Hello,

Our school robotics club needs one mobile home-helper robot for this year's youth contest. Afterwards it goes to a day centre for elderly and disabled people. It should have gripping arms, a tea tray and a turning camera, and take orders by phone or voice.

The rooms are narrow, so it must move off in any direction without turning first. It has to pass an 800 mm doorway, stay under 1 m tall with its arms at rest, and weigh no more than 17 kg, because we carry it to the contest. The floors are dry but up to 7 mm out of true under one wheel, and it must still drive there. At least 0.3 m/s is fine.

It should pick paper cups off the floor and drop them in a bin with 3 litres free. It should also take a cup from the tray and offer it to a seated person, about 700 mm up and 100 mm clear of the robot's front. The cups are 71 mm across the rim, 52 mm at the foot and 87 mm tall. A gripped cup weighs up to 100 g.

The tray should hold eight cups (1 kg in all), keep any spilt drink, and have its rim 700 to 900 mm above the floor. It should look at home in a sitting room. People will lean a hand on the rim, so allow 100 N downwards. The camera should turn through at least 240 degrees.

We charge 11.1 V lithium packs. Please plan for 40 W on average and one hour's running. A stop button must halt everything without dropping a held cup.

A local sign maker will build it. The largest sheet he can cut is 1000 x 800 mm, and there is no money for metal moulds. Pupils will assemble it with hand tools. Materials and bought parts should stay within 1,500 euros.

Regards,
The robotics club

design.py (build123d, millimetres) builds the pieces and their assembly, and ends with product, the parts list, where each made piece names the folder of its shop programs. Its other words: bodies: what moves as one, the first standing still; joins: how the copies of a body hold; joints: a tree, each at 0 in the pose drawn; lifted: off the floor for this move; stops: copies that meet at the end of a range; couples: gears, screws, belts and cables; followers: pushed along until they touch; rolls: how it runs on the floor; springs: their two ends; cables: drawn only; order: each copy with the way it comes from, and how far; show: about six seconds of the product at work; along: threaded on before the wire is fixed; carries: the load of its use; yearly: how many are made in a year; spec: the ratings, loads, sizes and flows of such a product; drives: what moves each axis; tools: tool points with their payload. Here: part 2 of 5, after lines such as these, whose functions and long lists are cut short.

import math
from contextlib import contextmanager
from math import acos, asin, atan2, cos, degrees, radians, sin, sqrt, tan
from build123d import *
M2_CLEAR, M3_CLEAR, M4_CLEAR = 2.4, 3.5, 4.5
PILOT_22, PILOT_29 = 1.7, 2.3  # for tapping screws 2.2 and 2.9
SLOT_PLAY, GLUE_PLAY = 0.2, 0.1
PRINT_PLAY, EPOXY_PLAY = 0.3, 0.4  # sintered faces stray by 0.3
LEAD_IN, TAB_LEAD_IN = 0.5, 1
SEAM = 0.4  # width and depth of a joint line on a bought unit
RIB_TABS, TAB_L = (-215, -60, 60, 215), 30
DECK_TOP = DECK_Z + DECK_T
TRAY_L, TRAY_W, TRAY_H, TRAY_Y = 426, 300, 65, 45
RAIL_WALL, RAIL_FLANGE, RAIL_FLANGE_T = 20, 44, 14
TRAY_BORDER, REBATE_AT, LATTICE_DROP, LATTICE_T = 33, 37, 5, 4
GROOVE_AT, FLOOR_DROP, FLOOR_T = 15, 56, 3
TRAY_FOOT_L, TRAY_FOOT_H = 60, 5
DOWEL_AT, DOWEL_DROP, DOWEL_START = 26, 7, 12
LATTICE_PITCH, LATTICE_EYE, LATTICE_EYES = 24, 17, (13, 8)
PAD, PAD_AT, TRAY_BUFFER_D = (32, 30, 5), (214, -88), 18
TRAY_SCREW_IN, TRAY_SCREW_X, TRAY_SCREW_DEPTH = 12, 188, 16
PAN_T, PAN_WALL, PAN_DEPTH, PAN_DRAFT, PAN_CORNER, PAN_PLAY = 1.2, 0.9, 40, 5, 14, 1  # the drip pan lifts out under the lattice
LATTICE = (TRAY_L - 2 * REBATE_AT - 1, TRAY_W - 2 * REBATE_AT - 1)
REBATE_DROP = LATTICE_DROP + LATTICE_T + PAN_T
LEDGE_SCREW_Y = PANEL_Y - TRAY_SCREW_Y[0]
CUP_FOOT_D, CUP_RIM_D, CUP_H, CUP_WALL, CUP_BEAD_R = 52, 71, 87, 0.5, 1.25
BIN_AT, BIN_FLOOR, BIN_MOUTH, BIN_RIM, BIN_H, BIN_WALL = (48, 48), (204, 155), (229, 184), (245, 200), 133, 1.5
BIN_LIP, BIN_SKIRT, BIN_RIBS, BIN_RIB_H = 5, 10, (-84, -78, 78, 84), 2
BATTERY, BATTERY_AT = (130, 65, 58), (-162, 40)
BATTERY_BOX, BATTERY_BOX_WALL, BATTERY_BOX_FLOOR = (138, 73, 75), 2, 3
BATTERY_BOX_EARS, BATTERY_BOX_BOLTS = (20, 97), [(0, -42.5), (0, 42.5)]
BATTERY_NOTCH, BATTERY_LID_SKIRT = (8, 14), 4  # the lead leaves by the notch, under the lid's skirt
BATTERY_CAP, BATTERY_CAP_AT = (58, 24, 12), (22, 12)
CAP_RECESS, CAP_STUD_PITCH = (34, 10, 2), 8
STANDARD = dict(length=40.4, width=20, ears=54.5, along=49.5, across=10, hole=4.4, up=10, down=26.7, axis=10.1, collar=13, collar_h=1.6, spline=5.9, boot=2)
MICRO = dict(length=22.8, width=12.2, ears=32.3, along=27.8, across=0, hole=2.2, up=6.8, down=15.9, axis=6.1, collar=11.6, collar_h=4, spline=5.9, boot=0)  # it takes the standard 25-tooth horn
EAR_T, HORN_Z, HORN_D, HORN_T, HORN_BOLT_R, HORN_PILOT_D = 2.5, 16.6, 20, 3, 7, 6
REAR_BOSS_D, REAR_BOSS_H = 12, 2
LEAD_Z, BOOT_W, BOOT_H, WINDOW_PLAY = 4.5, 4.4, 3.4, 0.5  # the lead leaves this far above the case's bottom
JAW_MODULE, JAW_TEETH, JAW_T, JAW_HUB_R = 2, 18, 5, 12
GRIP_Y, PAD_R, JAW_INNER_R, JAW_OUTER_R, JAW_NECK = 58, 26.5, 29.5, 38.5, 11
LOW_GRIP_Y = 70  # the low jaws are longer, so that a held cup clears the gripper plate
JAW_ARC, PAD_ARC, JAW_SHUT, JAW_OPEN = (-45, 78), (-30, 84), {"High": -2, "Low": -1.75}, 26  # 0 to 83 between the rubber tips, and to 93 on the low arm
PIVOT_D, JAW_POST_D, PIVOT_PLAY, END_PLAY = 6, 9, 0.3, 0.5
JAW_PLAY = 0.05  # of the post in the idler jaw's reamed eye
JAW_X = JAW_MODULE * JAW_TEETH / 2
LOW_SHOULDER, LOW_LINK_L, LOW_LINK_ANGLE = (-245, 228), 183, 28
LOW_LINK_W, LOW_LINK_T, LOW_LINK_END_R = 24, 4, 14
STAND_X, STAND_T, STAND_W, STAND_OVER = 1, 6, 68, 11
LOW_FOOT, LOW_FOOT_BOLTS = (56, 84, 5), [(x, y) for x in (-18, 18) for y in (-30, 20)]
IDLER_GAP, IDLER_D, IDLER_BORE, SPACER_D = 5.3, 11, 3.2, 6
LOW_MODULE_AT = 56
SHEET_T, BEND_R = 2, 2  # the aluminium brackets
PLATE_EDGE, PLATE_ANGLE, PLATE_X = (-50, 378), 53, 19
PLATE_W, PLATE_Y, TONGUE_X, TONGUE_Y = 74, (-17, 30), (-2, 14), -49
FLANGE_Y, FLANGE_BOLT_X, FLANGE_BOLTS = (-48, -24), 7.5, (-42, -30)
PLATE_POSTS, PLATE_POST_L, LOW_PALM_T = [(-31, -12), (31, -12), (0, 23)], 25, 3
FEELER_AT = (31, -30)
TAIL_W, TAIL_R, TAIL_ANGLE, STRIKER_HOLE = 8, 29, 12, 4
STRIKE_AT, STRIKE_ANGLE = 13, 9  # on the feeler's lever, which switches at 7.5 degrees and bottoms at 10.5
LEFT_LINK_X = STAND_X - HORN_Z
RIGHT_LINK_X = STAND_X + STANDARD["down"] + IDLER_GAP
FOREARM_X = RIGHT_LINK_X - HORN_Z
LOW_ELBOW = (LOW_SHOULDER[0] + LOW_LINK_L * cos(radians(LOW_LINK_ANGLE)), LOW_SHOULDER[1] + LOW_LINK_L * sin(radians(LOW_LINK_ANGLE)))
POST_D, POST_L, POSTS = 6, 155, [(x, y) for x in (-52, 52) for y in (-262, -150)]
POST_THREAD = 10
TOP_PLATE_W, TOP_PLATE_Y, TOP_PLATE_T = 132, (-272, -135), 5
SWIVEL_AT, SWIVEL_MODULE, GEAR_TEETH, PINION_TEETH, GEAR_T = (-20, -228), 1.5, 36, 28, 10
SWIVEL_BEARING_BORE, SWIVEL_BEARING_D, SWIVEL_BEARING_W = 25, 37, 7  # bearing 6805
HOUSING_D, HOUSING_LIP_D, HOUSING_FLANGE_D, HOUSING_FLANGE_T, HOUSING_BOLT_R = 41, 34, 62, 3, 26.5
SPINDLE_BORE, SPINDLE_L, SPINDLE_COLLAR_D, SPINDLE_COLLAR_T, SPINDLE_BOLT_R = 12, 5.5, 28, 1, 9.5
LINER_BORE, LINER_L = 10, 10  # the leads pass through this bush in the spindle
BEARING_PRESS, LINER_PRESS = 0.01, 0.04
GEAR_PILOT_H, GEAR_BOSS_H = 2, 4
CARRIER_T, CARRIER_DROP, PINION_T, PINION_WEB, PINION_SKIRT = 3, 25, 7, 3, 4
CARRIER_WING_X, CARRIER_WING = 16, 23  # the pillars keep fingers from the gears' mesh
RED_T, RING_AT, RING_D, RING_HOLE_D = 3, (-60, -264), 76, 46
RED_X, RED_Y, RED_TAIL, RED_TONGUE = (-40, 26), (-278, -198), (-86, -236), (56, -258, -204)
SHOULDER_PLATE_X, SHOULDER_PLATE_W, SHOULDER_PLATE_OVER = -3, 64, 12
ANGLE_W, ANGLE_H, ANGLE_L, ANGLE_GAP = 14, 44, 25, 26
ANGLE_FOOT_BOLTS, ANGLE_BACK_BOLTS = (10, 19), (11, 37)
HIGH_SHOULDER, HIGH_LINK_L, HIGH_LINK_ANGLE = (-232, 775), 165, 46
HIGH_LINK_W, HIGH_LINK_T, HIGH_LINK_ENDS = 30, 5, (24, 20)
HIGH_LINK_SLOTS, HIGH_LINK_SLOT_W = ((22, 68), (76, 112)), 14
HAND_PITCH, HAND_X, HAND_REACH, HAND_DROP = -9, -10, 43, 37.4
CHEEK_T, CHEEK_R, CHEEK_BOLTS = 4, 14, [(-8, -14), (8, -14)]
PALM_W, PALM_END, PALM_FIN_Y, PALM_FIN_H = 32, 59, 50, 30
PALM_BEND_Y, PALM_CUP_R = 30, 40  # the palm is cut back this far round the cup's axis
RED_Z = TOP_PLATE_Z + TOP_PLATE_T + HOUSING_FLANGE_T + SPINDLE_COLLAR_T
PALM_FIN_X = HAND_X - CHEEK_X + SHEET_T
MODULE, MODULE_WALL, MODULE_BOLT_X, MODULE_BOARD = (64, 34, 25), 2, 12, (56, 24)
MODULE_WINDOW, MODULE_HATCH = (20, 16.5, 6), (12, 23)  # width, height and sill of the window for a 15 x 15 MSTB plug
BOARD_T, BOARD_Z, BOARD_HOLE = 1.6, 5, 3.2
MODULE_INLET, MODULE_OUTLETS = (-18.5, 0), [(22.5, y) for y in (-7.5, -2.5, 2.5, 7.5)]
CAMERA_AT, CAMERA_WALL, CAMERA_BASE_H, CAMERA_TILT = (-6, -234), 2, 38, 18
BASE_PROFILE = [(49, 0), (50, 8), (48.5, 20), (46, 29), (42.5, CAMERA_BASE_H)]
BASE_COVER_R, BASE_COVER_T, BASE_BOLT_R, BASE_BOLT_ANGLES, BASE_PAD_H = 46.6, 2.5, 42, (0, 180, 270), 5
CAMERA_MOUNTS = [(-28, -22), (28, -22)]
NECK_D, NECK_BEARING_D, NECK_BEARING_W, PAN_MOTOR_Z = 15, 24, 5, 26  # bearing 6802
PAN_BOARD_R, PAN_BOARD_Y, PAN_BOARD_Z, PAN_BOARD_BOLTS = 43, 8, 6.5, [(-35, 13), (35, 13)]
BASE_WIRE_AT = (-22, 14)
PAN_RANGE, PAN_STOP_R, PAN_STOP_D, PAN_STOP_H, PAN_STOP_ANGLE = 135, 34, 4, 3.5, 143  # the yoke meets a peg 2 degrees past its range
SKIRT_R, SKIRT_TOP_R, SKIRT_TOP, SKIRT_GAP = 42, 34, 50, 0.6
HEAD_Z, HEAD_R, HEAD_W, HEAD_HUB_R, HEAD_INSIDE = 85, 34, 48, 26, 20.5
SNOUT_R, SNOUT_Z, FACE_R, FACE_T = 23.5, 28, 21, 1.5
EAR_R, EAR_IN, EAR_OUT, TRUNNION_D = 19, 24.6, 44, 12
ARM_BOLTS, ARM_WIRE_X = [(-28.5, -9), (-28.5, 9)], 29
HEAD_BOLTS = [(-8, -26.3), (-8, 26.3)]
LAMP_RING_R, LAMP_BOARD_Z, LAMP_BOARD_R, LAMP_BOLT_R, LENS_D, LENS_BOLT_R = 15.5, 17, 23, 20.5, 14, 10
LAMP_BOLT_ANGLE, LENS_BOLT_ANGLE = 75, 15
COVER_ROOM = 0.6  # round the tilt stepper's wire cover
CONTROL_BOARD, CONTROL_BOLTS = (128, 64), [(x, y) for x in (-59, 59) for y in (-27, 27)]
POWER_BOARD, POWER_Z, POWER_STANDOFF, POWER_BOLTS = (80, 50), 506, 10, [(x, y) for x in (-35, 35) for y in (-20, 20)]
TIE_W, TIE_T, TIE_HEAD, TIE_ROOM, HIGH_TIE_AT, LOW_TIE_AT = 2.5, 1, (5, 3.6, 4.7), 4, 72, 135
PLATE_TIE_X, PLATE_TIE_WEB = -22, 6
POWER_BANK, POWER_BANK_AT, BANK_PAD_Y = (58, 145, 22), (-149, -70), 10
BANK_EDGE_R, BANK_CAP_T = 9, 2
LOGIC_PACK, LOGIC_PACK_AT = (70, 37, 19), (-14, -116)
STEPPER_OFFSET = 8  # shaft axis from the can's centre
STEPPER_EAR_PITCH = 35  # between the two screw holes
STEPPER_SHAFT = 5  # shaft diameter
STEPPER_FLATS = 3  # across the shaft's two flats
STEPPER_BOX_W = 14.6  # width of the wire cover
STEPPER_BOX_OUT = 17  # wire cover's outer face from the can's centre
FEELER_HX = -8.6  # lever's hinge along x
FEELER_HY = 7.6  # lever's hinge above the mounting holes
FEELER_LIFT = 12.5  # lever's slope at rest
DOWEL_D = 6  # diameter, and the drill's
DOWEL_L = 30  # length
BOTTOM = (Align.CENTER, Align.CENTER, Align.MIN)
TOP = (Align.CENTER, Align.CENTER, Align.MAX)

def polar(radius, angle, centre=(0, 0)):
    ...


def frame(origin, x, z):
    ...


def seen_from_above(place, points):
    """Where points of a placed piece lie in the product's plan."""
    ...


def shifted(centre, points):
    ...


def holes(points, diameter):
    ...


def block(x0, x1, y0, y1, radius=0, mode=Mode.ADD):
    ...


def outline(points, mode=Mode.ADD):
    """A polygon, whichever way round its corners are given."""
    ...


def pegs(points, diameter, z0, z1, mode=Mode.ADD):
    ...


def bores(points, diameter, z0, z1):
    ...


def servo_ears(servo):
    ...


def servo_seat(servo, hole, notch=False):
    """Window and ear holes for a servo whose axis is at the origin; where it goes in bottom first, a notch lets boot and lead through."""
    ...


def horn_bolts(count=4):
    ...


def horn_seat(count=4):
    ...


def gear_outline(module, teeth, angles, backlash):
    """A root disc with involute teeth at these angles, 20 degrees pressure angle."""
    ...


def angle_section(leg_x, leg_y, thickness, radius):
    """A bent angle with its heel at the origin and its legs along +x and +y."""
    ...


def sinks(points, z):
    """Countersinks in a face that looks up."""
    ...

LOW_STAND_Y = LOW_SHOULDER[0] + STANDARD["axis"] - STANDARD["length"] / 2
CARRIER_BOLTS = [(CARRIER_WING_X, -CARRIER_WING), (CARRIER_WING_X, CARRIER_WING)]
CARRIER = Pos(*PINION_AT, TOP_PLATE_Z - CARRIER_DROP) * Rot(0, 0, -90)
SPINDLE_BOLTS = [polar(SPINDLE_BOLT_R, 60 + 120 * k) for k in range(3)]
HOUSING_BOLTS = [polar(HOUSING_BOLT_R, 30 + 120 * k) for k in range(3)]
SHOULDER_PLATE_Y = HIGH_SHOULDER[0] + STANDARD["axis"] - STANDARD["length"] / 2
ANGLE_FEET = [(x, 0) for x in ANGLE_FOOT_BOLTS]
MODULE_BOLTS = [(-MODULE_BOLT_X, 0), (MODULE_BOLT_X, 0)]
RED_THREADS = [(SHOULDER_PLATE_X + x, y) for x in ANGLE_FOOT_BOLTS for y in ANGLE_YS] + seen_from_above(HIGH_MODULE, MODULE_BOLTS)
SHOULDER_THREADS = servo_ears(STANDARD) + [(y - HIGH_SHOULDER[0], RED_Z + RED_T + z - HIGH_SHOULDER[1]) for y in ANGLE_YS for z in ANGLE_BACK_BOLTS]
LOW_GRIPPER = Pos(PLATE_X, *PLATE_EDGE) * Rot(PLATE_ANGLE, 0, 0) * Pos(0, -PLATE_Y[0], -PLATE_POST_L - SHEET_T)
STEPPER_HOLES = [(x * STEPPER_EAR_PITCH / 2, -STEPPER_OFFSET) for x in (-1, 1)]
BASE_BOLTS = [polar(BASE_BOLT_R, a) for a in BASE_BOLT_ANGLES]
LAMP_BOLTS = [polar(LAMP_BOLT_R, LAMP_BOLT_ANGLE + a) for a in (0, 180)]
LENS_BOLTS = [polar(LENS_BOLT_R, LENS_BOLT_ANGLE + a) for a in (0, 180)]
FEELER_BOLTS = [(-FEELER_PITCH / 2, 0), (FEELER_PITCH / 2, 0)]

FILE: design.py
# ================================================================ Tea tray
def rail_section():
    """The moulding: x inward from the top's outer edge, y up, with the top at 0."""
    with BuildSketch() as section:
        with BuildLine():
            Line((0, 0), (0, -4))
            ThreePointArc((0, -4), (1, -6.5), (3.5, -8))
            Polyline((3.5, -8), (3.5, -11), (6, -12))
            ThreePointArc((6, -12), (9.5, -17), (10.5, -24))
            ThreePointArc((10.5, -24), (7.5, -32), (7, -41))
            Polyline((7, -41), (9, -42.5), (9, -45), (6.5, -47), (6.5, -TRAY_H), (RAIL_WALL, -TRAY_H),
                     (RAIL_WALL, -FLOOR_DROP), (GROOVE_AT, -FLOOR_DROP), (GROOVE_AT, FLOOR_T + SLOT_PLAY - FLOOR_DROP), (RAIL_WALL, FLOOR_T + SLOT_PLAY - FLOOR_DROP),
                     (RAIL_WALL, -RAIL_FLANGE_T), (RAIL_FLANGE, -RAIL_FLANGE_T), (RAIL_FLANGE, -REBATE_DROP),
                     (REBATE_AT, -REBATE_DROP), (REBATE_AT, -LATTICE_DROP), (TRAY_BORDER, 0), (0, 0))
        make_face()
    return section.sketch


def dowel_holes(length, across):
    """Mouth, direction and depth of a rail's two dowel holes; the dowels run along the short rails."""
    mouths = [(s * (length / 2 - DOWEL_AT), DOWEL_AT, -DOWEL_DROP) for s in (-1, 1)]
    if across:
        return [(m, (0, -1, 0), DOWEL_AT - DOWEL_START + 1) for m in mouths]
    return [(m, (-s, 0, 0), DOWEL_START + DOWEL_L - DOWEL_AT + 1) for m, s in zip(mouths, (-1, 1))]


RAIL_PILOTS = [(side * x, TRAY_SCREW_IN) for side in (-1, 1) for x in (LEDGE_SCREW_Y, TRAY_SCREW_X)]


def tray_rail(length, across):
    with BuildPart() as rail:
        extrude(Plane.YZ * rail_section(), amount=length / 2, both=True)
        with BuildSketch():  # mitres
            outline([(-length / 2, 0), (length / 2, 0), (length / 2 - 50, 50), (50 - length / 2, 50)])
        extrude(amount=-TRAY_H, mode=Mode.INTERSECT)
        with BuildSketch(Plane.XZ):  # relief between the feet
            block(TRAY_FOOT_L - length / 2, length / 2 - TRAY_FOOT_L, -TRAY_H - 20, TRAY_FOOT_H - TRAY_H, TRAY_FOOT_H)
        extrude(amount=-RAIL_FLANGE, mode=Mode.SUBTRACT)
        for mouth, along, depth in dowel_holes(length, across):
            with Locations(Plane(mouth, z_dir=along).location * Pos(0, 0, -DOWEL_D)):
                Cylinder((DOWEL_D + GLUE_PLAY) / 2, depth + DOWEL_D, align=BOTTOM, mode=Mode.SUBTRACT)
        if across:
            bores(RAIL_PILOTS, PILOT_29, -TRAY_H, TRAY_SCREW_DEPTH - TRAY_H)
    return rail.part


def make_long_rail():
    return tray_rail(TRAY_L, True)


def make_short_rail():
    return tray_rail(TRAY_W, False)


def make_tray_floor():
    with BuildPart() as floor:
        Box(TRAY_L - 2 * GROOVE_AT - 1, TRAY_W - 2 * GROOVE_AT - 1, FLOOR_T, align=BOTTOM)
    return floor.part


def make_tray_lattice():
    with BuildPart() as lattice:
        with BuildSketch():
            Rectangle(*LATTICE)
            with GridLocations(LATTICE_PITCH, LATTICE_PITCH, *LATTICE_EYES):
                RegularPolygon(LATTICE_EYE / 2, 4, mode=Mode.SUBTRACT)
            with GridLocations(LATTICE_PITCH, LATTICE_PITCH, LATTICE_EYES[0] - 1, LATTICE_EYES[1] - 1):
                RegularPolygon(LATTICE_EYE / 2, 4, mode=Mode.SUBTRACT)
        extrude(amount=LATTICE_T)
    return lattice.part


def pan_bowl(inset, top):
    """The drip pan's outside, or with an inset its inside; the rim's underside is at z = 0."""
    with BuildPart() as bowl:
        with BuildSketch(Plane.XY.offset(top)):
            RectangleRounded(*[size - 2 * (RAIL_FLANGE + PAN_PLAY + inset) for size in (TRAY_L, TRAY_W)], PAN_CORNER - inset)
        extrude(amount=inset - top - PAN_DEPTH, taper=PAN_DRAFT)
        fillet(bowl.edges().group_by(Axis.Z)[0], 6 - inset)
    return bowl.part


def make_drip_pan():
    with BuildPart() as pan:
        Box(*LATTICE, PAN_T, align=BOTTOM)
        add(pan_bowl(0, 0))
        add(pan_bowl(PAN_WALL, PAN_T), mode=Mode.SUBTRACT)
    return pan.part


def make_tray_pad():
    with BuildPart() as pad:
        with BuildSketch():
            RectangleRounded(PAD[0], PAD[1], 4)
        extrude(amount=PAD[2])
    return pad.part


def make_cup():
    foot, mouth, top = CUP_FOOT_D / 2, CUP_RIM_D / 2 - 2 * CUP_BEAD_R + 0.1, CUP_H - CUP_BEAD_R
    with BuildPart() as cup:
        with BuildSketch(Plane.XZ):
            outline([(0, 4), (foot - CUP_WALL, 4), (foot - CUP_WALL, 0), (foot, 0), (mouth + CUP_WALL, top), (mouth, top), (foot - CUP_WALL + 0.3, 4 + CUP_WALL), (0, 4 + CUP_WALL)])
            with Locations((CUP_RIM_D / 2 - CUP_BEAD_R, top)):
                Circle(CUP_BEAD_R)  # rolled rim
        revolve(axis=Axis.Z)
    return cup.part


# ================================================================ Bin and batteries
def make_bin():
    rim, wall_y = BIN_H - BIN_LIP, lambda z: (BIN_FLOOR[1] + (BIN_MOUTH[1] - BIN_FLOOR[1]) * z / BIN_H) / 2
    with BuildPart() as box:
        for wall, mode in ((0, Mode.ADD), (BIN_WALL, Mode.SUBTRACT)):
            for z, (length, width) in ((wall, BIN_FLOOR), (BIN_H, BIN_MOUTH)):
                with BuildSketch(Plane.XY.offset(z)):
                    RectangleRounded(length - 2 * wall, width - 2 * wall, 16 - wall)
            loft(mode=mode)
        with BuildSketch(Plane.XY.offset(rim)):  # rim, under the lip that the lid sits round
            RectangleRounded(*BIN_RIM, 22)
            RectangleRounded(BIN_MOUTH[0] - 2 * BIN_WALL, BIN_MOUTH[1] - 2 * BIN_WALL, 15, mode=Mode.SUBTRACT)
        extrude(amount=-BIN_WALL)
        with BuildSketch(Plane.XY.offset(rim)):  # its skirt
            RectangleRounded(*BIN_RIM, 22)
            RectangleRounded(BIN_RIM[0] - 2 * BIN_WALL, BIN_RIM[1] - 2 * BIN_WALL, 22 - BIN_WALL, mode=Mode.SUBTRACT)
        extrude(amount=-BIN_SKIRT)
        for x in BIN_RIBS:
            with BuildSketch(Plane.YZ.offset(x)):  # ribs down the long walls
                for side in (-1, 1):
                    outline([(side * (wall_y(z) + out), z) for z, out in ((0, -1), (0, BIN_RIB_H / 2), (rim - 1, BIN_RIB_H), (rim - 1, -1))])
            extrude(amount=BIN_WALL / 2, both=True)
    return box.part


def make_bin_latch():
    with BuildPart() as latch:
        with BuildSketch(Plane.XZ):
            outline([(0, 0), (0, -12), (6, -12), (11, -20), (14, -19), (11, -4), (7, 0)])
        extrude(amount=19, both=True)
    return latch.part


def rounded_box(size, radius, axis=Axis.Z):
    with BuildPart() as box:
        Box(*size, align=BOTTOM)
        fillet(box.edges().filter_by(axis), radius)
    return box.part


def make_battery():
    return rounded_box(BATTERY, 4)


def make_battery_cap():
    with BuildPart() as guard:
        add(rounded_box(BATTERY_CAP, 5))
        fillet(guard.edges().group_by(Axis.Z)[-1], 2)
        with Locations((0, -2, BATTERY_CAP[2] - CAP_RECESS[2])):
            Box(*CAP_RECESS, align=BOTTOM, mode=Mode.SUBTRACT)
            with GridLocations(CAP_STUD_PITCH, 0, 4, 1):
                Cylinder(2, CAP_RECESS[2] / 2, align=BOTTOM)
    return guard.part


def make_battery_box():
    """It stands on the deck, held by an ear on each long side."""
    length, width, height = BATTERY_BOX
    with BuildPart() as box:
        with BuildSketch():
            RectangleRounded(length, width, 4)
        extrude(amount=height)
        with BuildSketch(Plane.XY.offset(BATTERY_BOX_FLOOR)):
            RectangleRounded(length - 2 * BATTERY_BOX_WALL, width - 2 * BATTERY_BOX_WALL, 2)
        extrude(amount=height, mode=Mode.SUBTRACT)
        with BuildSketch():
            RectangleRounded(*BATTERY_BOX_EARS, 4)
        extrude(amount=BATTERY_BOX_FLOOR)
        bores(BATTERY_BOX_BOLTS, M3_CLEAR, 0, BATTERY_BOX_FLOOR)
        with Locations((BATTERY_CAP_AT[0] - 20, width / 2, height)):
            Box(BATTERY_NOTCH[0], 3 * BATTERY_BOX_WALL, BATTERY_NOTCH[1], align=TOP, mode=Mode.SUBTRACT)
    return box.part


def make_battery_lid():
    """Its skirt hangs round the box's walls, whose top is at z = 0."""
    length, width = [size + 2 * PRINT_PLAY for size in BATTERY_BOX[:2]]
    with BuildPart() as lid:
        with BuildSketch(Plane.XY.offset(-BATTERY_LID_SKIRT)):
            RectangleRounded(length + 2 * BATTERY_BOX_WALL, width + 2 * BATTERY_BOX_WALL, 6)
        extrude(amount=BATTERY_LID_SKIRT + BATTERY_BOX_WALL)
        with BuildSketch(Plane.XY.offset(-BATTERY_LID_SKIRT)):
            RectangleRounded(length, width, 4)
        extrude(amount=BATTERY_LID_SKIRT, mode=Mode.SUBTRACT)
    return lid.part


def make_power_bank():
    width, length, height = POWER_BANK
    with BuildPart() as bank:
        add(rounded_box(POWER_BANK, BANK_EDGE_R, Axis.Y))
        ends = bank.edges().group_by(Axis.Y)
        fillet(ends[0] + ends[-1], 0.8)
        for side in (-1, 1):
            with BuildSketch(Plane.XZ.offset(side * (length / 2 - BANK_CAP_T))):  # seams of the end caps
                with Locations((0, height / 2)):
                    Rectangle(width + 1, height + 1)
                    RectangleRounded(width - 2 * SEAM, height - 2 * SEAM, BANK_EDGE_R - SEAM, mode=Mode.SUBTRACT)
            extrude(amount=SEAM / 2, both=True, mode=Mode.SUBTRACT)
    return bank.part


def make_logic_pack():
    return rounded_box(LOGIC_PACK, 8, Axis.X)


# ================================================================ Servos and grippers
def servo_case(servo, rear_pivot=False):
    """The ears' seat is at z = 0, the axis at the origin, the lead at the +x end."""
    middle, top, bottom = servo["axis"] - servo["length"] / 2, servo["up"], -servo["down"]
    with BuildPart() as case:
        with BuildSketch(Plane.XY.offset(bottom)):
            with Locations((middle, 0)):
                RectangleRounded(servo["length"], servo["width"], 1)
        extrude(amount=top - bottom)
        for z in (top / 2, 0.7 * bottom):  # seams between top, body and bottom
            with BuildSketch(Plane.XY.offset(z)):
                with Locations((middle, 0)):
                    Rectangle(servo["length"] + 1, servo["width"] + 1)
                    Rectangle(servo["length"] - 0.5, servo["width"] - 0.5, mode=Mode.SUBTRACT)
            extrude(amount=0.25, mode=Mode.SUBTRACT)
        with BuildSketch():
            with Locations((middle, 0)):
                RectangleRounded(servo["ears"], servo["width"], 1.5)
            holes(servo_ears(servo), servo["hole"])
        extrude(amount=EAR_T)
        if servo["boot"]:
            with Locations((servo["axis"], 0, bottom + LEAD_Z)):
                Box(2 * servo["boot"], BOOT_W, BOOT_H)
        with Locations((middle, 0, bottom)):  # the four screws that hold the case together
            with GridLocations(servo["length"] - 5, servo["width"] - 5, 2, 2):
                Cylinder(1.7, 1, align=BOTTOM, mode=Mode.SUBTRACT)
                Box(2, 0.5, 1.6, align=BOTTOM, mode=Mode.SUBTRACT)
                Box(0.5, 2, 1.6, align=BOTTOM, mode=Mode.SUBTRACT)
        pegs([(0, 0)], servo["collar"], top, top + servo["collar_h"])
        pegs([(-0.6 * servo["collar"], 0)], servo["width"] / 2, top, top + 1.6)  # over the third gear
        bores([(0, 0)], servo["spline"] + 0.2, top - 3, top + servo["collar_h"])
        if rear_pivot:
            pegs([(0, 0)], REAR_BOSS_D, bottom - REAR_BOSS_H, bottom)
            bores([(0, 0)], 3, bottom - REAR_BOSS_H, bottom + 4)
    return case.part


def servo_output(servo):
    """The splined shaft with its round horn and centre screw."""
    with BuildPart() as output:
        pegs([(0, 0)], servo["spline"], servo["up"] - 2.9, HORN_Z)
        pegs([(0, 0)], 8, servo["up"] + servo["collar_h"] + 0.3, HORN_Z)
        pegs([(0, 0)], HORN_D, HORN_Z - HORN_T, HORN_Z)
        pegs([(0, 0)], HORN_PILOT_D - 0.4, HORN_Z, HORN_Z + 2)
        bores(horn_bolts(), 3, HORN_Z - HORN_T, HORN_Z)
    return output.part


def bow(inner, outer, arc, centre=(0, 0)):
    """A part of a ring about the middle of the grip, in a jaw's own plane."""
    middle = sum(arc) / 2
    with BuildSketch() as band:
        with BuildLine():
            a = ThreePointArc(*[polar(outer, t, centre) for t in (arc[0], middle, arc[1])])
            b = ThreePointArc(*[polar(inner, t, centre) for t in (arc[1], middle, arc[0])])
            Line(a @ 1, b @ 0)
            Line(b @ 1, a @ 0)
        make_face()
    return band.sketch


def bar(start, end, width):
    with Locations(((start[0] + end[0]) / 2, (start[1] + end[1]) / 2)):
        SlotCenterToCenter(math.dist(start, end), width, rotation=degrees(atan2(end[1] - start[1], end[0] - start[0])))


def striker_place():
    """Where the screw in the low jaw's tail sits, so that it presses the feeler when the jaws are wide open."""
    lever = Pos(FEELER_AT[0] + FEELER_HX - JAW_X, FEELER_AT[1] + FEELER_HY) * Rot(0, 0, FEELER_LIFT - STRIKE_ANGLE)
    return tuple((Rot(0, 0, JAW_OPEN) * lever * Pos(STRIKE_AT, 1.65)).position)[:2]


def jaw(reach, on_horn, tail=False):
    centre, first = (-JAW_X, reach), 140 if on_horn else 150
    knee = polar((JAW_INNER_R + JAW_OUTER_R) / 2 + 1, JAW_ARC[0], centre)
    tooth_angles = [first + 360 / JAW_TEETH * k for k in range(6)]
    with BuildPart() as finger:
        with BuildSketch():
            add(gear_outline(JAW_MODULE, JAW_TEETH, tooth_angles, 0.35))
            outline([(0, 0), polar(30, 270), (30, -30), (30, 30), polar(30, 100)], Mode.SUBTRACT)
            Circle(JAW_HUB_R)
            bar((0, 0), knee, JAW_NECK)
            if tail:
                bar((0, 0), polar(TAIL_R, TAIL_ANGLE), TAIL_W)
                bar(polar(TAIL_R, TAIL_ANGLE), striker_place(), TAIL_W)
                holes([striker_place()], STRIKER_HOLE)  # oversize, to set the switching point
            add(bow(JAW_INNER_R, JAW_OUTER_R, JAW_ARC, centre))
            holes([centre], 2 * JAW_INNER_R)
            if on_horn:
                horn_seat(2)
            else:
                holes([(0, 0)], PIVOT_D)  # reamed
        extrude(amount=JAW_T)
    return finger.part


def make_high_driven_jaw():
    return jaw(GRIP_Y, on_horn=True)


def make_high_idler_jaw():
    return jaw(GRIP_Y, on_horn=False)


def make_low_driven_jaw():
    return jaw(LOW_GRIP_Y, on_horn=True, tail=True)


def make_low_idler_jaw():
    return jaw(LOW_GRIP_Y, on_horn=False)


def make_jaw_pad():
    """It lines the jaw and caps its tip. The origin is in the middle of the grip."""
    with BuildPart() as pad:
        with BuildSketch():
            add(bow(PAD_R, JAW_OUTER_R, PAD_ARC))
            add(bow(JAW_INNER_R, JAW_OUTER_R + 1, JAW_ARC), mode=Mode.SUBTRACT)
        extrude(amount=JAW_T)
    return pad.part


def pivot_profile(body_d, shoulder, journal_d, journal):
    """A body with a journal on top."""
    top = shoulder + journal + END_PLAY
    return [(body_d / 2 - 0.3, 0), (body_d / 2, 0.3), (body_d / 2, shoulder), (journal_d / 2, shoulder), (journal_d / 2, top - 0.3), (journal_d / 2 - 0.3, top)]


JAW_POST_PROFILE = pivot_profile(JAW_POST_D, HORN_Z - 0.1, PIVOT_D - JAW_PLAY, JAW_T)
IDLER_PROFILE = pivot_profile(IDLER_D, IDLER_GAP - REAR_BOSS_H - 0.1, PIVOT_D, LOW_LINK_T)
JAW_POST_L, IDLER_L = JAW_POST_PROFILE[-1][1], IDLER_PROFILE[-1][1]
JAW_POST_THREAD = 8


def make_jaw_post():
    with BuildPart() as post:
        with BuildSketch(Plane.XZ):
            outline([(0, 0)] + JAW_POST_PROFILE + [(0, JAW_POST_L)])
        revolve(axis=Axis.Z)
        bores([(0, 0)], 2.5, 0, JAW_POST_L)
        bores([(0, 0)], 3, 0, JAW_POST_THREAD)  # M3 from both ends
        bores([(0, 0)], 3, JAW_POST_L - JAW_POST_THREAD, JAW_POST_L)
    return post.part


def make_idler_pin():
    with BuildPart() as pin:
        with BuildSketch(Plane.XZ):
            outline([(IDLER_BORE / 2, 0)] + IDLER_PROFILE + [(IDLER_BORE / 2, IDLER_L)])
        revolve(axis=Axis.Z)
    return pin.part


def tapped_rod(diameter, length):
    """Brass rod with M3 in both ends."""
    with BuildPart() as rod:
        pegs([(0, 0)], diameter, 0, length)
        chamfer(rod.edges().filter_by(GeomType.CIRCLE), 0.3)
        for z0, z1, d in ((0, POST_THREAD, 3), (0, POST_THREAD + 2, 2.5)):
            bores([(0, 0)], d, z0, z1)
            bores([(0, 0)], d, length - z1, length - z0)
    return rod.part


def make_post():
    return tapped_rod(POST_D, POST_L)


def make_link_spacer():
    return tapped_rod(SPACER_D, RIGHT_LINK_X - LEFT_LINK_X)


# ================================================================ Low arm
def make_low_foot():
    with BuildPart() as foot:
        with BuildSketch():
            RectangleRounded(LOW_FOOT[0], LOW_FOOT[1], 4)
            Rectangle(STAND_T + SLOT_PLAY, TAB_L + 20 + SLOT_PLAY, mode=Mode.SUBTRACT)
            holes(LOW_FOOT_BOLTS, M3_CLEAR)
        extrude(amount=LOW_FOOT[2])
    return foot.part


def servo_stand(width, bottom, over, hole):
    """A plate with an open notch for a servo that lies level, its axis at the origin."""
    middle = STANDARD["axis"] - STANDARD["length"] / 2
    block(middle - width / 2, middle + width / 2, bottom, 0)
    block(middle - width / 2, middle + width / 2, -over, over, 5)
    with Locations((middle, over)):
        Rectangle(STANDARD["length"] + WINDOW_PLAY, 2 * over, mode=Mode.SUBTRACT)
    servo_seat(STANDARD, hole)


def make_low_stand():
    middle, bottom = LOW_STAND_Y - LOW_SHOULDER[0], DECK_TOP + LOW_FOOT[2] - LOW_SHOULDER[1]
    with BuildPart() as stand:
        with BuildSketch():
            servo_stand(STAND_W, bottom, STAND_OVER, 3.2)
            with Locations((middle, bottom - LOW_FOOT[2] / 2)):
                Rectangle(TAB_L + 20, LOW_FOOT[2])
        extrude(amount=STAND_T)
    return stand.part


def make_low_link():
    """The idler's eye is at the origin, the horn's seat at the far end."""
    with BuildPart() as link:
        with BuildSketch():
            block(0, LOW_LINK_L, -LOW_LINK_W / 2, LOW_LINK_W / 2)
            with Locations((0, 0), (LOW_LINK_L, 0)):
                Circle(LOW_LINK_END_R)
            holes([(0, 0)], PIVOT_D + PIVOT_PLAY)
            holes([(LOW_LINK_L / 2, 0)] + shifted((LOW_MODULE_AT, 0), MODULE_BOLTS), M3_CLEAR)
            with Locations((LOW_LINK_L, 0)):
                horn_seat()
        extrude(amount=LOW_LINK_T)
    return link.part


FOREARM_PLANE = Plane((FOREARM_X - SHEET_T, *LOW_ELBOW), x_dir=(0, 1, 0), z_dir=(1, 0, 0))


def make_forearm():
    """A flat strip round the elbow servo, with a flange for the gripper plate. The origin is on the elbow."""
    gripper = FOREARM_PLANE.location.inverse() * LOW_GRIPPER
    at = lambda y, z: tuple((gripper * Pos(0, y, z)).position)[:2]
    bend, back = PLATE_POST_L - SHEET_T - BEND_R, FOREARM_X - SHEET_T - PLATE_X
    low, high, behind = at(FLANGE_Y[0], bend), at(FLANGE_Y[1], bend), at(FLANGE_Y[1], bend - 10)
    h = STANDARD["width"] / 2 + 6
    heel = Plane(gripper * frame((back, FLANGE_Y[0], PLATE_POST_L), (1, 0, 0), (0, 1, 0)))
    with BuildPart() as forearm:
        with BuildSketch():
            knee = at(FLANGE_Y[0], bend - 3)
            outline([(-41, -h), (18, -h), (behind[0], 0), behind, high, low, knee, (knee[0], h), (-41, h)])
            servo_seat(STANDARD, M3_CLEAR, notch=True)
        extrude(amount=SHEET_T)
        extrude(heel * angle_section(TONGUE_X[1] - back, SHEET_T + BEND_R + 1, SHEET_T, BEND_R), amount=FLANGE_Y[1] - FLANGE_Y[0], dir=heel.z_dir)
        with Locations(*[gripper * Pos(FLANGE_BOLT_X, y, PLATE_POST_L) for y in FLANGE_BOLTS]):
            Cylinder(M3_CLEAR / 2, SHEET_T, align=TOP, mode=Mode.SUBTRACT)
    return forearm.part


def make_gripper_plate():
    with BuildPart() as plate:
        with BuildSketch():
            block(-PLATE_W / 2, PLATE_W / 2, *PLATE_Y, 2)
            block(*TONGUE_X, TONGUE_Y, 0, 2)
            holes(PLATE_POSTS + [(FLANGE_BOLT_X, y) for y in FLANGE_BOLTS], M3_CLEAR)
            holes([(-JAW_X, 0)], 7)  # over the jaw post's screw
            holes([(-32, 3), (-25, 3), (-32, 25), (32, 25), (25, 19), (32, 13), (25, 9), (19, -11)], 2.5)  # spare holes
            with Locations(*[(x, y) for x in (-16, -8, 8, 16) for y in (12, 21)]):
                Rectangle(5, 6, mode=Mode.SUBTRACT)
            with Locations((4, 2)):
                SlotOverall(28, 3, mode=Mode.SUBTRACT)
        extrude(amount=SHEET_T)
    return plate.part


def make_low_palm():
    """The servo's window is open toward the jaws: the servo slides in sideways, with its lead under the palm."""
    near, far = JAW_X - MICRO["axis"] - WINDOW_PLAY / 2, JAW_X - MICRO["axis"] + MICRO["length"] + WINDOW_PLAY / 2
    with BuildPart() as palm:
        with BuildSketch():
            block(-PLATE_W / 2, near, PLATE_Y[0] - 1, PLATE_Y[1] - 1, 3)
            block(0, PLATE_W / 2 + 6, PLATE_Y[0] - 1, MICRO["width"] / 2 + 3, 3)
            block(FEELER_AT[0] - 12, PLATE_W / 2 + 6, FEELER_AT[1] - 5, 0, 3)
            block(near, far, 0, PLATE_Y[1], mode=Mode.SUBTRACT)
            with Locations(Pos(JAW_X, 0) * Rot(0, 0, 180)):
                servo_seat(MICRO, 2.2)
            holes(PLATE_POSTS + [(-JAW_X, 0)], M3_CLEAR)
            holes(shifted(FEELER_AT, FEELER_BOLTS), M2_CLEAR)
        extrude(amount=-LOW_PALM_T)
    return palm.part

# ================================================================ High arm
def make_top_plate():
    with BuildPart() as plate:
        with BuildSketch():
            block(-TOP_PLATE_W / 2, TOP_PLATE_W / 2, *TOP_PLATE_Y, 2)
            holes([SWIVEL_AT], HOUSING_D + SLOT_PLAY)
            holes(POSTS + shifted(SWIVEL_AT, HOUSING_BOLTS) + seen_from_above(CARRIER, CARRIER_BOLTS), M3_CLEAR)
        extrude(amount=TOP_PLATE_T)
    return plate.part


def make_servo_carrier():
    with BuildPart() as carrier:
        with BuildSketch():
            with Locations((STANDARD["axis"] - STANDARD["length"] / 2, 0)):
                RectangleRounded(STANDARD["ears"] + 8, STANDARD["width"] + 14, 3)
            with Locations((CARRIER_WING_X, 0)):
                SlotCenterToCenter(2 * CARRIER_WING, 14, rotation=90)
            servo_seat(STANDARD, 3.2, notch=True)
            holes(CARRIER_BOLTS, M3_CLEAR)
        extrude(amount=-CARRIER_T)
    return carrier.part


HOUSING_SEAT_Z = HOUSING_FLANGE_T - SWIVEL_BEARING_W


def make_swivel_housing():
    """The flange lies on the top plate at z = 0; the bearing is pressed down to the lip."""
    lip, seat, spigot, flange = (d / 2 for d in (HOUSING_LIP_D, SWIVEL_BEARING_D - BEARING_PRESS, HOUSING_D, HOUSING_FLANGE_D))
    with BuildPart() as housing:
        with BuildSketch(Plane.XZ):
            outline([(lip, -TOP_PLATE_T), (spigot - LEAD_IN, -TOP_PLATE_T), (spigot, LEAD_IN - TOP_PLATE_T), (spigot, 0), (flange, 0), (flange, HOUSING_FLANGE_T),
                     (seat + LEAD_IN, HOUSING_FLANGE_T), (seat, HOUSING_FLANGE_T - LEAD_IN), (seat, HOUSING_SEAT_Z), (lip, HOUSING_SEAT_Z)])
        revolve(axis=Axis.Z)
        bores(HOUSING_BOLTS, 3, 0, HOUSING_FLANGE_T)  # M3
    return housing.part


def make_swivel_spindle():
    """Its collar lies under the ring plate, at z = 0. It ends short of the gear, so that the screws clamp the inner ring."""
    bore, seat, collar = (d / 2 for d in (SPINDLE_BORE, SWIVEL_BEARING_BORE + BEARING_PRESS, SPINDLE_COLLAR_D))
    with BuildPart() as spindle:
        with BuildSketch(Plane.XZ):
            outline([(bore, -SPINDLE_L), (seat - LEAD_IN, -SPINDLE_L), (seat, LEAD_IN - SPINDLE_L), (seat, -SPINDLE_COLLAR_T), (collar, -SPINDLE_COLLAR_T), (collar, 0), (bore, 0)])
        revolve(axis=Axis.Z)
        bores(SPINDLE_BOLTS, 3.2, -SPINDLE_L, 0)
    return spindle.part


def make_swivel_gear():
    """Its boss bears on the bearing's inner ring at z = 0."""
    teeth, underside = [360 / GEAR_TEETH * k for k in range(GEAR_TEETH)], -GEAR_BOSS_H - GEAR_T
    with BuildPart() as gear:
        pegs([(0, 0)], SWIVEL_BEARING_BORE - PRINT_PLAY, 0, GEAR_PILOT_H)
        chamfer(gear.edges().group_by(Axis.Z)[-1], LEAD_IN)
        pegs([(0, 0)], SPINDLE_COLLAR_D, -GEAR_BOSS_H, 0)
        extrude(Plane.XY.offset(underside) * gear_outline(SWIVEL_MODULE, GEAR_TEETH, teeth, 0.35), amount=GEAR_T, dir=(0, 0, 1))
        bores([(0, 0)], LINER_BORE, underside, GEAR_PILOT_H)
        fillet(gear.edges().filter_by(GeomType.CIRCLE).group_by(Axis.Z)[0].sort_by(SortBy.LENGTH)[-1], 3)  # the leads bend out over it
        bores(SPINDLE_BOLTS, PILOT_29, -10, GEAR_PILOT_H)
    return gear.part


def make_swivel_pinion():
    teeth = [360 / PINION_TEETH * (k + 0.5) for k in range(PINION_TEETH)]
    with BuildPart() as pinion:
        with BuildSketch(Plane.XY.offset(-PINION_SKIRT)):
            add(gear_outline(SWIVEL_MODULE, PINION_TEETH, teeth, 0.35))
            horn_seat(2)
        extrude(amount=PINION_SKIRT + PINION_T)
        bores([(0, 0)], HORN_D + 0.6, -PINION_SKIRT, 0)
        bores([(0, 0)], 22, PINION_WEB, PINION_T)
    return pinion.part


def make_ring_plate():
    with BuildPart() as plate:
        with BuildSketch():
            block(*RED_X, *RED_Y, 4)
            block(RED_TAIL[0], 0, RED_TAIL[1], RED_Y[1], 4)
            block(0, *RED_TONGUE, 4)
            with Locations(RING_AT):
                Circle(RING_D / 2)
            holes([RING_AT], RING_HOLE_D)
            holes([polar((RING_D + RING_HOLE_D) / 4, a, RING_AT) for a in (135, 180, 225, 270)], 3)  # spare holes
            holes([SWIVEL_AT], SPINDLE_BORE)
            with Locations((PLATE_TIE_X, RED_Y[0] + PLATE_TIE_WEB + RED_T / 2)):
                SlotCenterToCenter(TIE_W + 0.5, RED_T, mode=Mode.SUBTRACT)  # for a cable tie
            holes(shifted(SWIVEL_AT, SPINDLE_BOLTS), 3.2)
            holes(RED_THREADS, 3)  # M3
        extrude(amount=RED_T)
    return plate.part


def make_shoulder_plate():
    with BuildPart() as plate:
        with BuildSketch():
            servo_stand(SHOULDER_PLATE_W, RED_Z + RED_T - HIGH_SHOULDER[1], SHOULDER_PLATE_OVER, 3)
            holes(SHOULDER_THREADS, 3)  # M3
            with Locations((SHOULDER_PLATE_Y - HIGH_SHOULDER[0], -38)):
                with GridLocations(SHOULDER_PLATE_W - 12, 9, 2, 4):  # spare holes
                    Circle(1.5, mode=Mode.SUBTRACT)
        extrude(amount=-RED_T)
    return plate.part


def make_angle_bracket():
    with BuildPart() as bracket:
        extrude(Plane.XZ * angle_section(ANGLE_L, ANGLE_H, SHEET_T, BEND_R), amount=ANGLE_W / 2, both=True)
        fillet(bracket.edges().filter_by(Axis.X).group_by(Axis.Z)[-1] + bracket.edges().filter_by(Axis.Z).group_by(Axis.X)[-1], 5)
        bores(ANGLE_FEET, M3_CLEAR, 0, SHEET_T)
        with Locations(*[Pos(0, 0, z) * Rot(0, 90, 0) for z in ANGLE_BACK_BOLTS]):
            Cylinder(M3_CLEAR / 2, SHEET_T, align=BOTTOM, mode=Mode.SUBTRACT)
    return bracket.part


def make_high_link():
    w, s = HIGH_LINK_W / 2, HIGH_LINK_SLOT_W / 2
    tail, end = -HIGH_LINK_ENDS[0], HIGH_LINK_L + HIGH_LINK_ENDS[1]
    with BuildPart() as link:
        with BuildSketch() as plan:
            outline([(tail, 0), (tail + w, -w), (end - w, -w), (end - w, w), (tail + w, w)])
            fillet(plan.vertices().sort_by(Axis.X)[:3], 4)
            with Locations((end - w, 0)):
                Circle(w)
            for a, b in HIGH_LINK_SLOTS:
                outline([(a, 0), (a + 10, -s), (b - 10, -s), (b, 0), (b - 10, s), (a + 10, s)], Mode.SUBTRACT)
            horn_seat()
            with Locations((HIGH_LINK_L, 0)):
                servo_seat(STANDARD, 3.2)
        extrude(amount=HIGH_LINK_T)
    return link.part


def make_hand_cheek():
    """The origin is on the wrist, x along the jaws."""
    bolts = [(HAND_REACH + y, -HAND_DROP - z) for y, z in CHEEK_BOLTS]
    with BuildPart() as cheek:
        with BuildSketch():
            Circle(CHEEK_R)
            with Locations((HAND_REACH, bolts[0][1])):
                SlotCenterToCenter(bolts[1][0] - bolts[0][0], 15)
            outline([polar(CHEEK_R, 240), polar(7.5, 240, bolts[0]), polar(7.5, 70, bolts[1]), polar(CHEEK_R, 70)])
            horn_seat()
            holes(bolts, M3_CLEAR)
        extrude(amount=CHEEK_T)
    return cheek.part


def make_high_palm():
    """The jaws' side is at z = 0; a fin is bent up to the cheek."""
    w, root = PALM_W / 2, PALM_FIN_X + BEND_R
    heel = Plane((PALM_FIN_X - SHEET_T, -w, 0), x_dir=(1, 0, 0), z_dir=(0, 1, 0))
    with BuildPart() as palm:
        with BuildSketch():
            outline([(root, -w), (PALM_END, -w), (PALM_END, w), (root + 22, w), (root + 8, PALM_BEND_Y), (root, PALM_BEND_Y)])
            holes([(0, GRIP_Y)], 2 * PALM_CUP_R)
            with Locations(Pos(JAW_X, 0) * Rot(0, 0, 180)):
                servo_seat(STANDARD, M3_CLEAR, notch=True)
            holes([(-JAW_X, 0)], M3_CLEAR)
        extrude(amount=-SHEET_T)
        extrude(heel * angle_section(SHEET_T + BEND_R + 1, SHEET_T + BEND_R + 1, SHEET_T, BEND_R), amount=w + PALM_BEND_Y, dir=(0, 1, 0))
        with BuildSketch(Plane.YZ.offset(PALM_FIN_X)):
            outline([(-w, -SHEET_T - BEND_R), (-w, -PALM_FIN_H + 6), (0, -PALM_FIN_H + 6), (PALM_FIN_Y, -14), (PALM_FIN_Y, -8), (PALM_BEND_Y, -8), (PALM_BEND_Y, -SHEET_T - BEND_R)])
            holes(CHEEK_BOLTS, M3_CLEAR)
        extrude(amount=-SHEET_T)
    return palm.part


# ================================================================ Arm modules
def make_module_floor():
    length, width = MODULE[0] - 2 * MODULE_WALL - 0.6, MODULE[1] - 2 * MODULE_WALL - 0.6
    with BuildPart() as floor:
        with BuildSketch():
            RectangleRounded(length, width, 2)
        extrude(amount=MODULE_WALL)
        pegs(MODULE_BOLTS, 7, 0, BOARD_Z)
        Box(8, width, BOARD_Z, align=BOTTOM)  # a bar for the hood's screw
        bores(MODULE_BOLTS, M3_CLEAR, 0, BOARD_Z)
        with Locations(Pos(0, 0, BOARD_Z / 2) * Rot(90, 0, 0)):
            Cylinder(PILOT_22 / 2, width, mode=Mode.SUBTRACT)
    return floor.part


def make_module_hood():
    length, width, height = MODULE
    with BuildPart() as hood:
        Box(*MODULE, align=BOTTOM)
        fillet(hood.edges().filter_by(Axis.Z) + hood.edges().group_by(Axis.Z)[-1], 2.5)
        with BuildSketch():
            RectangleRounded(length - 2 * MODULE_WALL, width - 2 * MODULE_WALL, 1)
        extrude(amount=height - MODULE_WALL, mode=Mode.SUBTRACT)
        with Locations((-length / 2, 0, MODULE_WINDOW[2])):
            Box(6, *MODULE_WINDOW[:2], align=BOTTOM, mode=Mode.SUBTRACT)  # supply and data plug
        with Locations((MODULE_OUTLETS[0][0], 0, height)):
            Box(*MODULE_HATCH, 6, mode=Mode.SUBTRACT)  # servo plugs
        with Locations(Pos(0, 0, BOARD_Z / 2) * Rot(90, 0, 0)):
            Cylinder(M2_CLEAR / 2, width, align=BOTTOM, mode=Mode.SUBTRACT)
    return hood.part


def plain_board(size, bolts):
    with BuildPart() as board:
        with BuildSketch():
            RectangleRounded(*size, 1.5)
            holes(bolts, BOARD_HOLE)
        extrude(amount=BOARD_T)
    return board.part


def make_servo_board():
    return plain_board(MODULE_BOARD, MODULE_BOLTS)


def make_control_board():
    return plain_board(CONTROL_BOARD, CONTROL_BOLTS)


def make_power_board():
    return plain_board(POWER_BOARD, POWER_BOLTS)


# ================================================================ Camera
def camera_base_body(inset, z0, z1):
    with BuildPart() as body:
        with BuildSketch(Plane.XZ):
            p = [(r - inset, z) for r, z in BASE_PROFILE]
            with BuildLine():
                Spline(*p)
                Polyline(p[-1], (0, CAMERA_BASE_H), (0, 0), p[0])
            make_face()
            block(0, 60, z0, z1, mode=Mode.INTERSECT)
        revolve(axis=Axis.Z)
    return body.part


def make_camera_base():
    seat, roof = CAMERA_BASE_H - NECK_BEARING_W, CAMERA_BASE_H - 2.5
    with BuildPart() as base:
        add(camera_base_body(0, 0, CAMERA_BASE_H))
        add(camera_base_body(CAMERA_WALL, 0, roof), mode=Mode.SUBTRACT)
        for angle in BASE_BOLT_ANGLES:
            with Locations(Rot(0, 0, angle) * Pos(BASE_BOLT_R + 1.5, 0, BASE_PAD_H)):
                Box(10, 8, 13, align=BOTTOM)
        pegs([(0, 0)], NECK_BEARING_D + 6, seat - 1.5, roof)
        pegs(STEPPER_HOLES, 7, PAN_MOTOR_Z, roof)
        pegs([polar(PAN_STOP_R, side * PAN_STOP_ANGLE - 90) for side in (-1, 1)], PAN_STOP_D, roof, CAMERA_BASE_H + PAN_STOP_H)  # the pan counts its steps from these
        bores([(0, 0)], NECK_BEARING_D + EPOXY_PLAY, seat, CAMERA_BASE_H)
        bores([(0, 0)], NECK_BEARING_D - 2.5, seat - 2, seat)
        with Locations((0, 0, CAMERA_BASE_H)):
            Cone((NECK_BEARING_D + EPOXY_PLAY) / 2, (NECK_BEARING_D + EPOXY_PLAY) / 2 + LEAD_IN, LEAD_IN, align=TOP, mode=Mode.SUBTRACT)
        bores(STEPPER_HOLES, PILOT_29, PAN_MOTOR_Z, PAN_MOTOR_Z + 10)
        bores(BASE_BOLTS, PILOT_29, BASE_PAD_H, BASE_PAD_H + 10)
        bores([BASE_WIRE_AT], 8, roof - 1, CAMERA_BASE_H)
        bores(ARM_BOLTS[:1], 6, roof - 1, CAMERA_BASE_H)  # a driver reaches the arm's screws from below
        with Locations((0, 48, PAN_BOARD_Z + BOARD_T + 6)):
            Box(13, 12, 13, mode=Mode.SUBTRACT)  # 5 V barrel socket
    return base.part


def make_camera_bottom():
    with BuildPart() as bottom:
        pegs([(0, 0)], 2 * BASE_COVER_R, 0, BASE_COVER_T)
        pegs(BASE_BOLTS, 9, 0, BASE_PAD_H)
        pegs(CAMERA_MOUNTS, 7, 0, 11)
        pegs(PAN_BOARD_BOLTS, 5.5, 0, PAN_BOARD_Z)
        bores(BASE_BOLTS, 3.2, 0, BASE_PAD_H)
        bores(BASE_BOLTS, 6, 0, 2.8)
        bores(CAMERA_MOUNTS, PILOT_29, 0, 11)
        bores(PAN_BOARD_BOLTS, PILOT_22, 0, PAN_BOARD_Z)
    return bottom.part


def make_pan_board():
    with BuildPart() as board:
        with BuildSketch():
            Circle(PAN_BOARD_R)
            block(-50, 50, PAN_BOARD_Y, 50, mode=Mode.INTERSECT)
            holes(PAN_BOARD_BOLTS, M2_CLEAR)
        extrude(amount=BOARD_T)
    return board.part


def yoke_arm(side):
    """An arm and its round ear, hollow, with a wire way down to the skirt."""
    ear = Plane((side * EAR_IN, 0, HEAD_Z), z_dir=(side, 0, 0))
    with BuildPart() as arm:
        with BuildSketch(ear):
            Circle(EAR_R)
        extrude(amount=EAR_OUT - EAR_IN)
        fillet(arm.edges().filter_by(GeomType.CIRCLE).sort_by(Axis.X)[-1 if side > 0 else 0], 8)
        with BuildSketch(Plane.XY.offset(SKIRT_TOP)):
            Circle(SKIRT_TOP_R - 0.2)
            block(side * EAR_IN, side * EAR_OUT, 1 - EAR_R, EAR_R - 1, mode=Mode.INTERSECT)
        extrude(amount=HEAD_Z - SKIRT_TOP)
        with BuildSketch(ear.offset(2.5)):
            Circle(EAR_R - 6)
        extrude(amount=EAR_OUT - EAR_IN - 5.5, mode=Mode.SUBTRACT)
        bores([(side * ARM_WIRE_X, 0)], 6, SKIRT_TOP, HEAD_Z)
    return arm.part


def flatted_socket(plane, depth):
    """For a stepper's shaft, which is bedded in epoxy: the flats drive, and no play is left."""
    with BuildSketch(plane) as socket:
        Circle((STEPPER_SHAFT + PRINT_PLAY) / 2)
        Rectangle(2 * STEPPER_SHAFT, STEPPER_FLATS + PRINT_PLAY, mode=Mode.INTERSECT)
    extrude(socket.sketch, amount=depth, dir=plane.z_dir, mode=Mode.SUBTRACT)


def make_camera_yoke():
    rim, under, tip, neck = CAMERA_BASE_H + SKIRT_GAP, SKIRT_TOP - 2.5, PAN_MOTOR_Z + 4.2, (NECK_D - EPOXY_PLAY) / 2
    ear = Plane((EAR_IN, 0, HEAD_Z), x_dir=(0, 1, 0), z_dir=(1, 0, 0))
    with BuildPart() as yoke:
        with BuildSketch(Plane.XZ):
            with BuildLine():
                ThreePointArc((SKIRT_R, rim), (SKIRT_R - 3, rim + 6.5), (SKIRT_TOP_R, SKIRT_TOP))
                Polyline((SKIRT_TOP_R, SKIRT_TOP), (0, SKIRT_TOP), (0, tip), (neck - LEAD_IN, tip), (neck, tip + LEAD_IN), (neck, CAMERA_BASE_H),
                         (NECK_D / 2 + 1.25, CAMERA_BASE_H), (NECK_D / 2 + 1.25, under), (SKIRT_TOP_R - 0.5, under), (SKIRT_R - 2.2, rim), (SKIRT_R, rim))
            make_face()
        revolve(axis=Axis.Z)
        with BuildSketch(Plane.YZ):  # the rib that meets the pegs
            outline([(3 - PAN_STOP_R, rim), (1.5 - SKIRT_R, rim), (-SKIRT_TOP_R, under + 0.5), (3 - PAN_STOP_R, under + 0.5)])
        extrude(amount=1.5, both=True)
        add(yoke_arm(1))
        with Locations(ear.location):
            Cylinder(5, 9, align=BOTTOM)
        flatted_socket(ear, 7)
        flatted_socket(Plane.XY.offset(tip), 6.5)
        bores([(ARM_WIRE_X, 0), (-ARM_WIRE_X, 0)], 6, under - 1, SKIRT_TOP)
        bores(ARM_BOLTS, M2_CLEAR, under - 1, SKIRT_TOP)
    return yoke.part


def make_camera_arm():
    with BuildPart() as arm:
        add(yoke_arm(-1))
        with Locations(Pos(-EAR_IN, 0, HEAD_Z) * Rot(0, 90, 0)):
            Cylinder(TRUNNION_D / 2, EAR_IN - HEAD_INSIDE, align=BOTTOM)
            chamfer(arm.edges().group_by(Axis.X)[-1], LEAD_IN)
            Cylinder(4, 10, mode=Mode.SUBTRACT)
        bores(ARM_BOLTS, PILOT_22, SKIRT_TOP, SKIRT_TOP + 9)
    return arm.part


def head_body():
    """The head's outside; z is the line of sight, x the tilt axis."""
    with BuildPart() as head:
        with BuildSketch():
            edge = sqrt(HEAD_R**2 - HEAD_HUB_R**2)
            with BuildLine():
                ThreePointArc((edge, HEAD_HUB_R), (0, HEAD_R), (-edge, HEAD_HUB_R))
                Polyline((-edge, HEAD_HUB_R), (-HEAD_W / 2, HEAD_HUB_R), (-HEAD_W / 2, 0), (HEAD_W / 2, 0), (HEAD_W / 2, HEAD_HUB_R), (edge, HEAD_HUB_R))
            make_face()
        revolve(axis=Axis.X)
        pegs([(0, 0)], 2 * HEAD_R, SNOUT_Z, HEAD_R + 1, Mode.SUBTRACT)
        pegs([(0, 0)], 2 * SNOUT_R, 0, SNOUT_Z)
    return head.part


def head_room():
    r = HEAD_R - CAMERA_WALL
    edge = sqrt(r**2 - HEAD_INSIDE**2)
    with BuildPart() as room:
        with BuildSketch():
            with BuildLine():
                ThreePointArc((HEAD_INSIDE, edge), (0, r), (-HEAD_INSIDE, edge))
                Polyline((-HEAD_INSIDE, edge), (-HEAD_INSIDE, 0), (HEAD_INSIDE, 0), (HEAD_INSIDE, edge))
            make_face()
        revolve(axis=Axis.X)
        pegs([(0, 0)], 2 * HEAD_R, SNOUT_Z - 6, HEAD_R, Mode.SUBTRACT)
        with Locations(*[(x, y * 1.07, 0) for x, y in HEAD_BOLTS]):  # the bosses that join the halves
            Cylinder(4.8, 2 * HEAD_R, mode=Mode.SUBTRACT)
    return room.part


def head_pivots():
    with Locations(Rot(0, 90, 0)):
        Cylinder(4.8, HEAD_W, align=BOTTOM, mode=Mode.SUBTRACT)  # round the stepper's boss
        Cylinder(TRUNNION_D / 2 + 0.2, HEAD_W, align=TOP, mode=Mode.SUBTRACT)


def make_head_front():
    with BuildPart() as shell:
        add(head_body())
        add(head_room(), mode=Mode.SUBTRACT)
        Box(80, 80, 40, align=TOP, mode=Mode.SUBTRACT)
        bores([(0, 0)], 2 * FACE_R - 3.6, LAMP_BOARD_Z, SNOUT_Z)
        pegs(LAMP_BOLTS, 4.8, LAMP_BOARD_Z + BOARD_T, SNOUT_Z - FACE_T)
        bores([(0, 0)], 2 * FACE_R + 0.4, SNOUT_Z - FACE_T, SNOUT_Z)
        bores(LAMP_BOLTS, PILOT_22, LAMP_BOARD_Z, SNOUT_Z - 3.5)
        pegs(HEAD_BOLTS, 4.6, -1.5, 0)  # pilots
        bores(HEAD_BOLTS, PILOT_22, -1.5, 7)
        head_pivots()
    return shell.part


def make_head_back():
    with BuildPart() as shell:
        add(head_body())
        add(head_room(), mode=Mode.SUBTRACT)
        Box(80, 80, 40, align=BOTTOM, mode=Mode.SUBTRACT)
        with Locations(*[(HEAD_INSIDE - 3, side * (STEPPER_EAR_PITCH / 2 + 6), -STEPPER_OFFSET) for side in (-1, 1)]):
            Box(4, 6, 6)  # keeps a nut from turning
        bores(HEAD_BOLTS, 4.9, -1.7, 0)
        bores(HEAD_BOLTS, M2_CLEAR, -HEAD_R, 0)
        bores(HEAD_BOLTS, 4.8, -HEAD_R, -4)
        head_pivots()
        with Locations(frame((HEAD_INSIDE, 0, 0), (0, 1, 0), (1, 0, 0))):
            bores(STEPPER_HOLES, M3_CLEAR, 0, HEAD_W / 2 - HEAD_INSIDE)
            sinks(STEPPER_HOLES, HEAD_W / 2 - HEAD_INSIDE)
            with Locations((0, -STEPPER_OFFSET - STEPPER_BOX_OUT - COVER_ROOM, COVER_ROOM - 1.5)):  # relief for the wire cover
                Box(STEPPER_BOX_W + 2 * COVER_ROOM, 6, 6, align=(Align.CENTER, Align.MIN, Align.MAX), mode=Mode.SUBTRACT)
    return shell.part


def make_lamp_face():
    with BuildPart() as face:
        pegs([(0, 0)], 24, 0, FACE_T + 1.5)  # bezel round the lens
        fillet(face.edges().group_by(Axis.Z)[-1], 1.2)
        pegs([(0, 0)], 2 * FACE_R, 0, FACE_T)
        bores([(0, 0)], LENS_D + 0.6, 0, 5)
        bores([(0, 0)], 18, FACE_T, 5)
        bores([polar(LAMP_RING_R, 30 * k) for k in range(12)], 5.6, 0, 5)
    return face.part


def make_lamp_board():
    with BuildPart() as board:
        with BuildSketch():
            Circle(LAMP_BOARD_R)
            Rectangle(2 * HEAD_INSIDE - 1, 60, mode=Mode.INTERSECT)
            holes([(0, 0)], LENS_D + 0.6)
            holes(LAMP_BOLTS + LENS_BOLTS, M2_CLEAR)
        extrude(amount=BOARD_T)
    return board.part


def make_lens_module():
    """Sensor, radio and M12 lens; the holder's face is at z = 0."""
    with BuildPart() as module:
        with Locations((0, 0, -10)):
            Box(22, 22, BOARD_T, align=BOTTOM)
        pegs([(0, 0)], 16, -9, 0)
        with BuildSketch():
            SlotCenterToCenter(2 * LENS_BOLT_R, 5, rotation=LENS_BOLT_ANGLE)
        extrude(amount=-5)
        pegs([(0, 0)], LENS_D, 0, SNOUT_Z - LAMP_BOARD_Z)
        with Locations((0, 0, SNOUT_Z - LAMP_BOARD_Z)):
            Cone(2, 5.5, 1.5, align=TOP, mode=Mode.SUBTRACT)
        bores(LENS_BOLTS, 2, -5, 0)
    return module.part


def ring(bore, outside, width):
    with BuildPart() as part:
        pegs([(0, 0)], outside, 0, width)
        bores([(0, 0)], bore, 0, width)
    return part.part
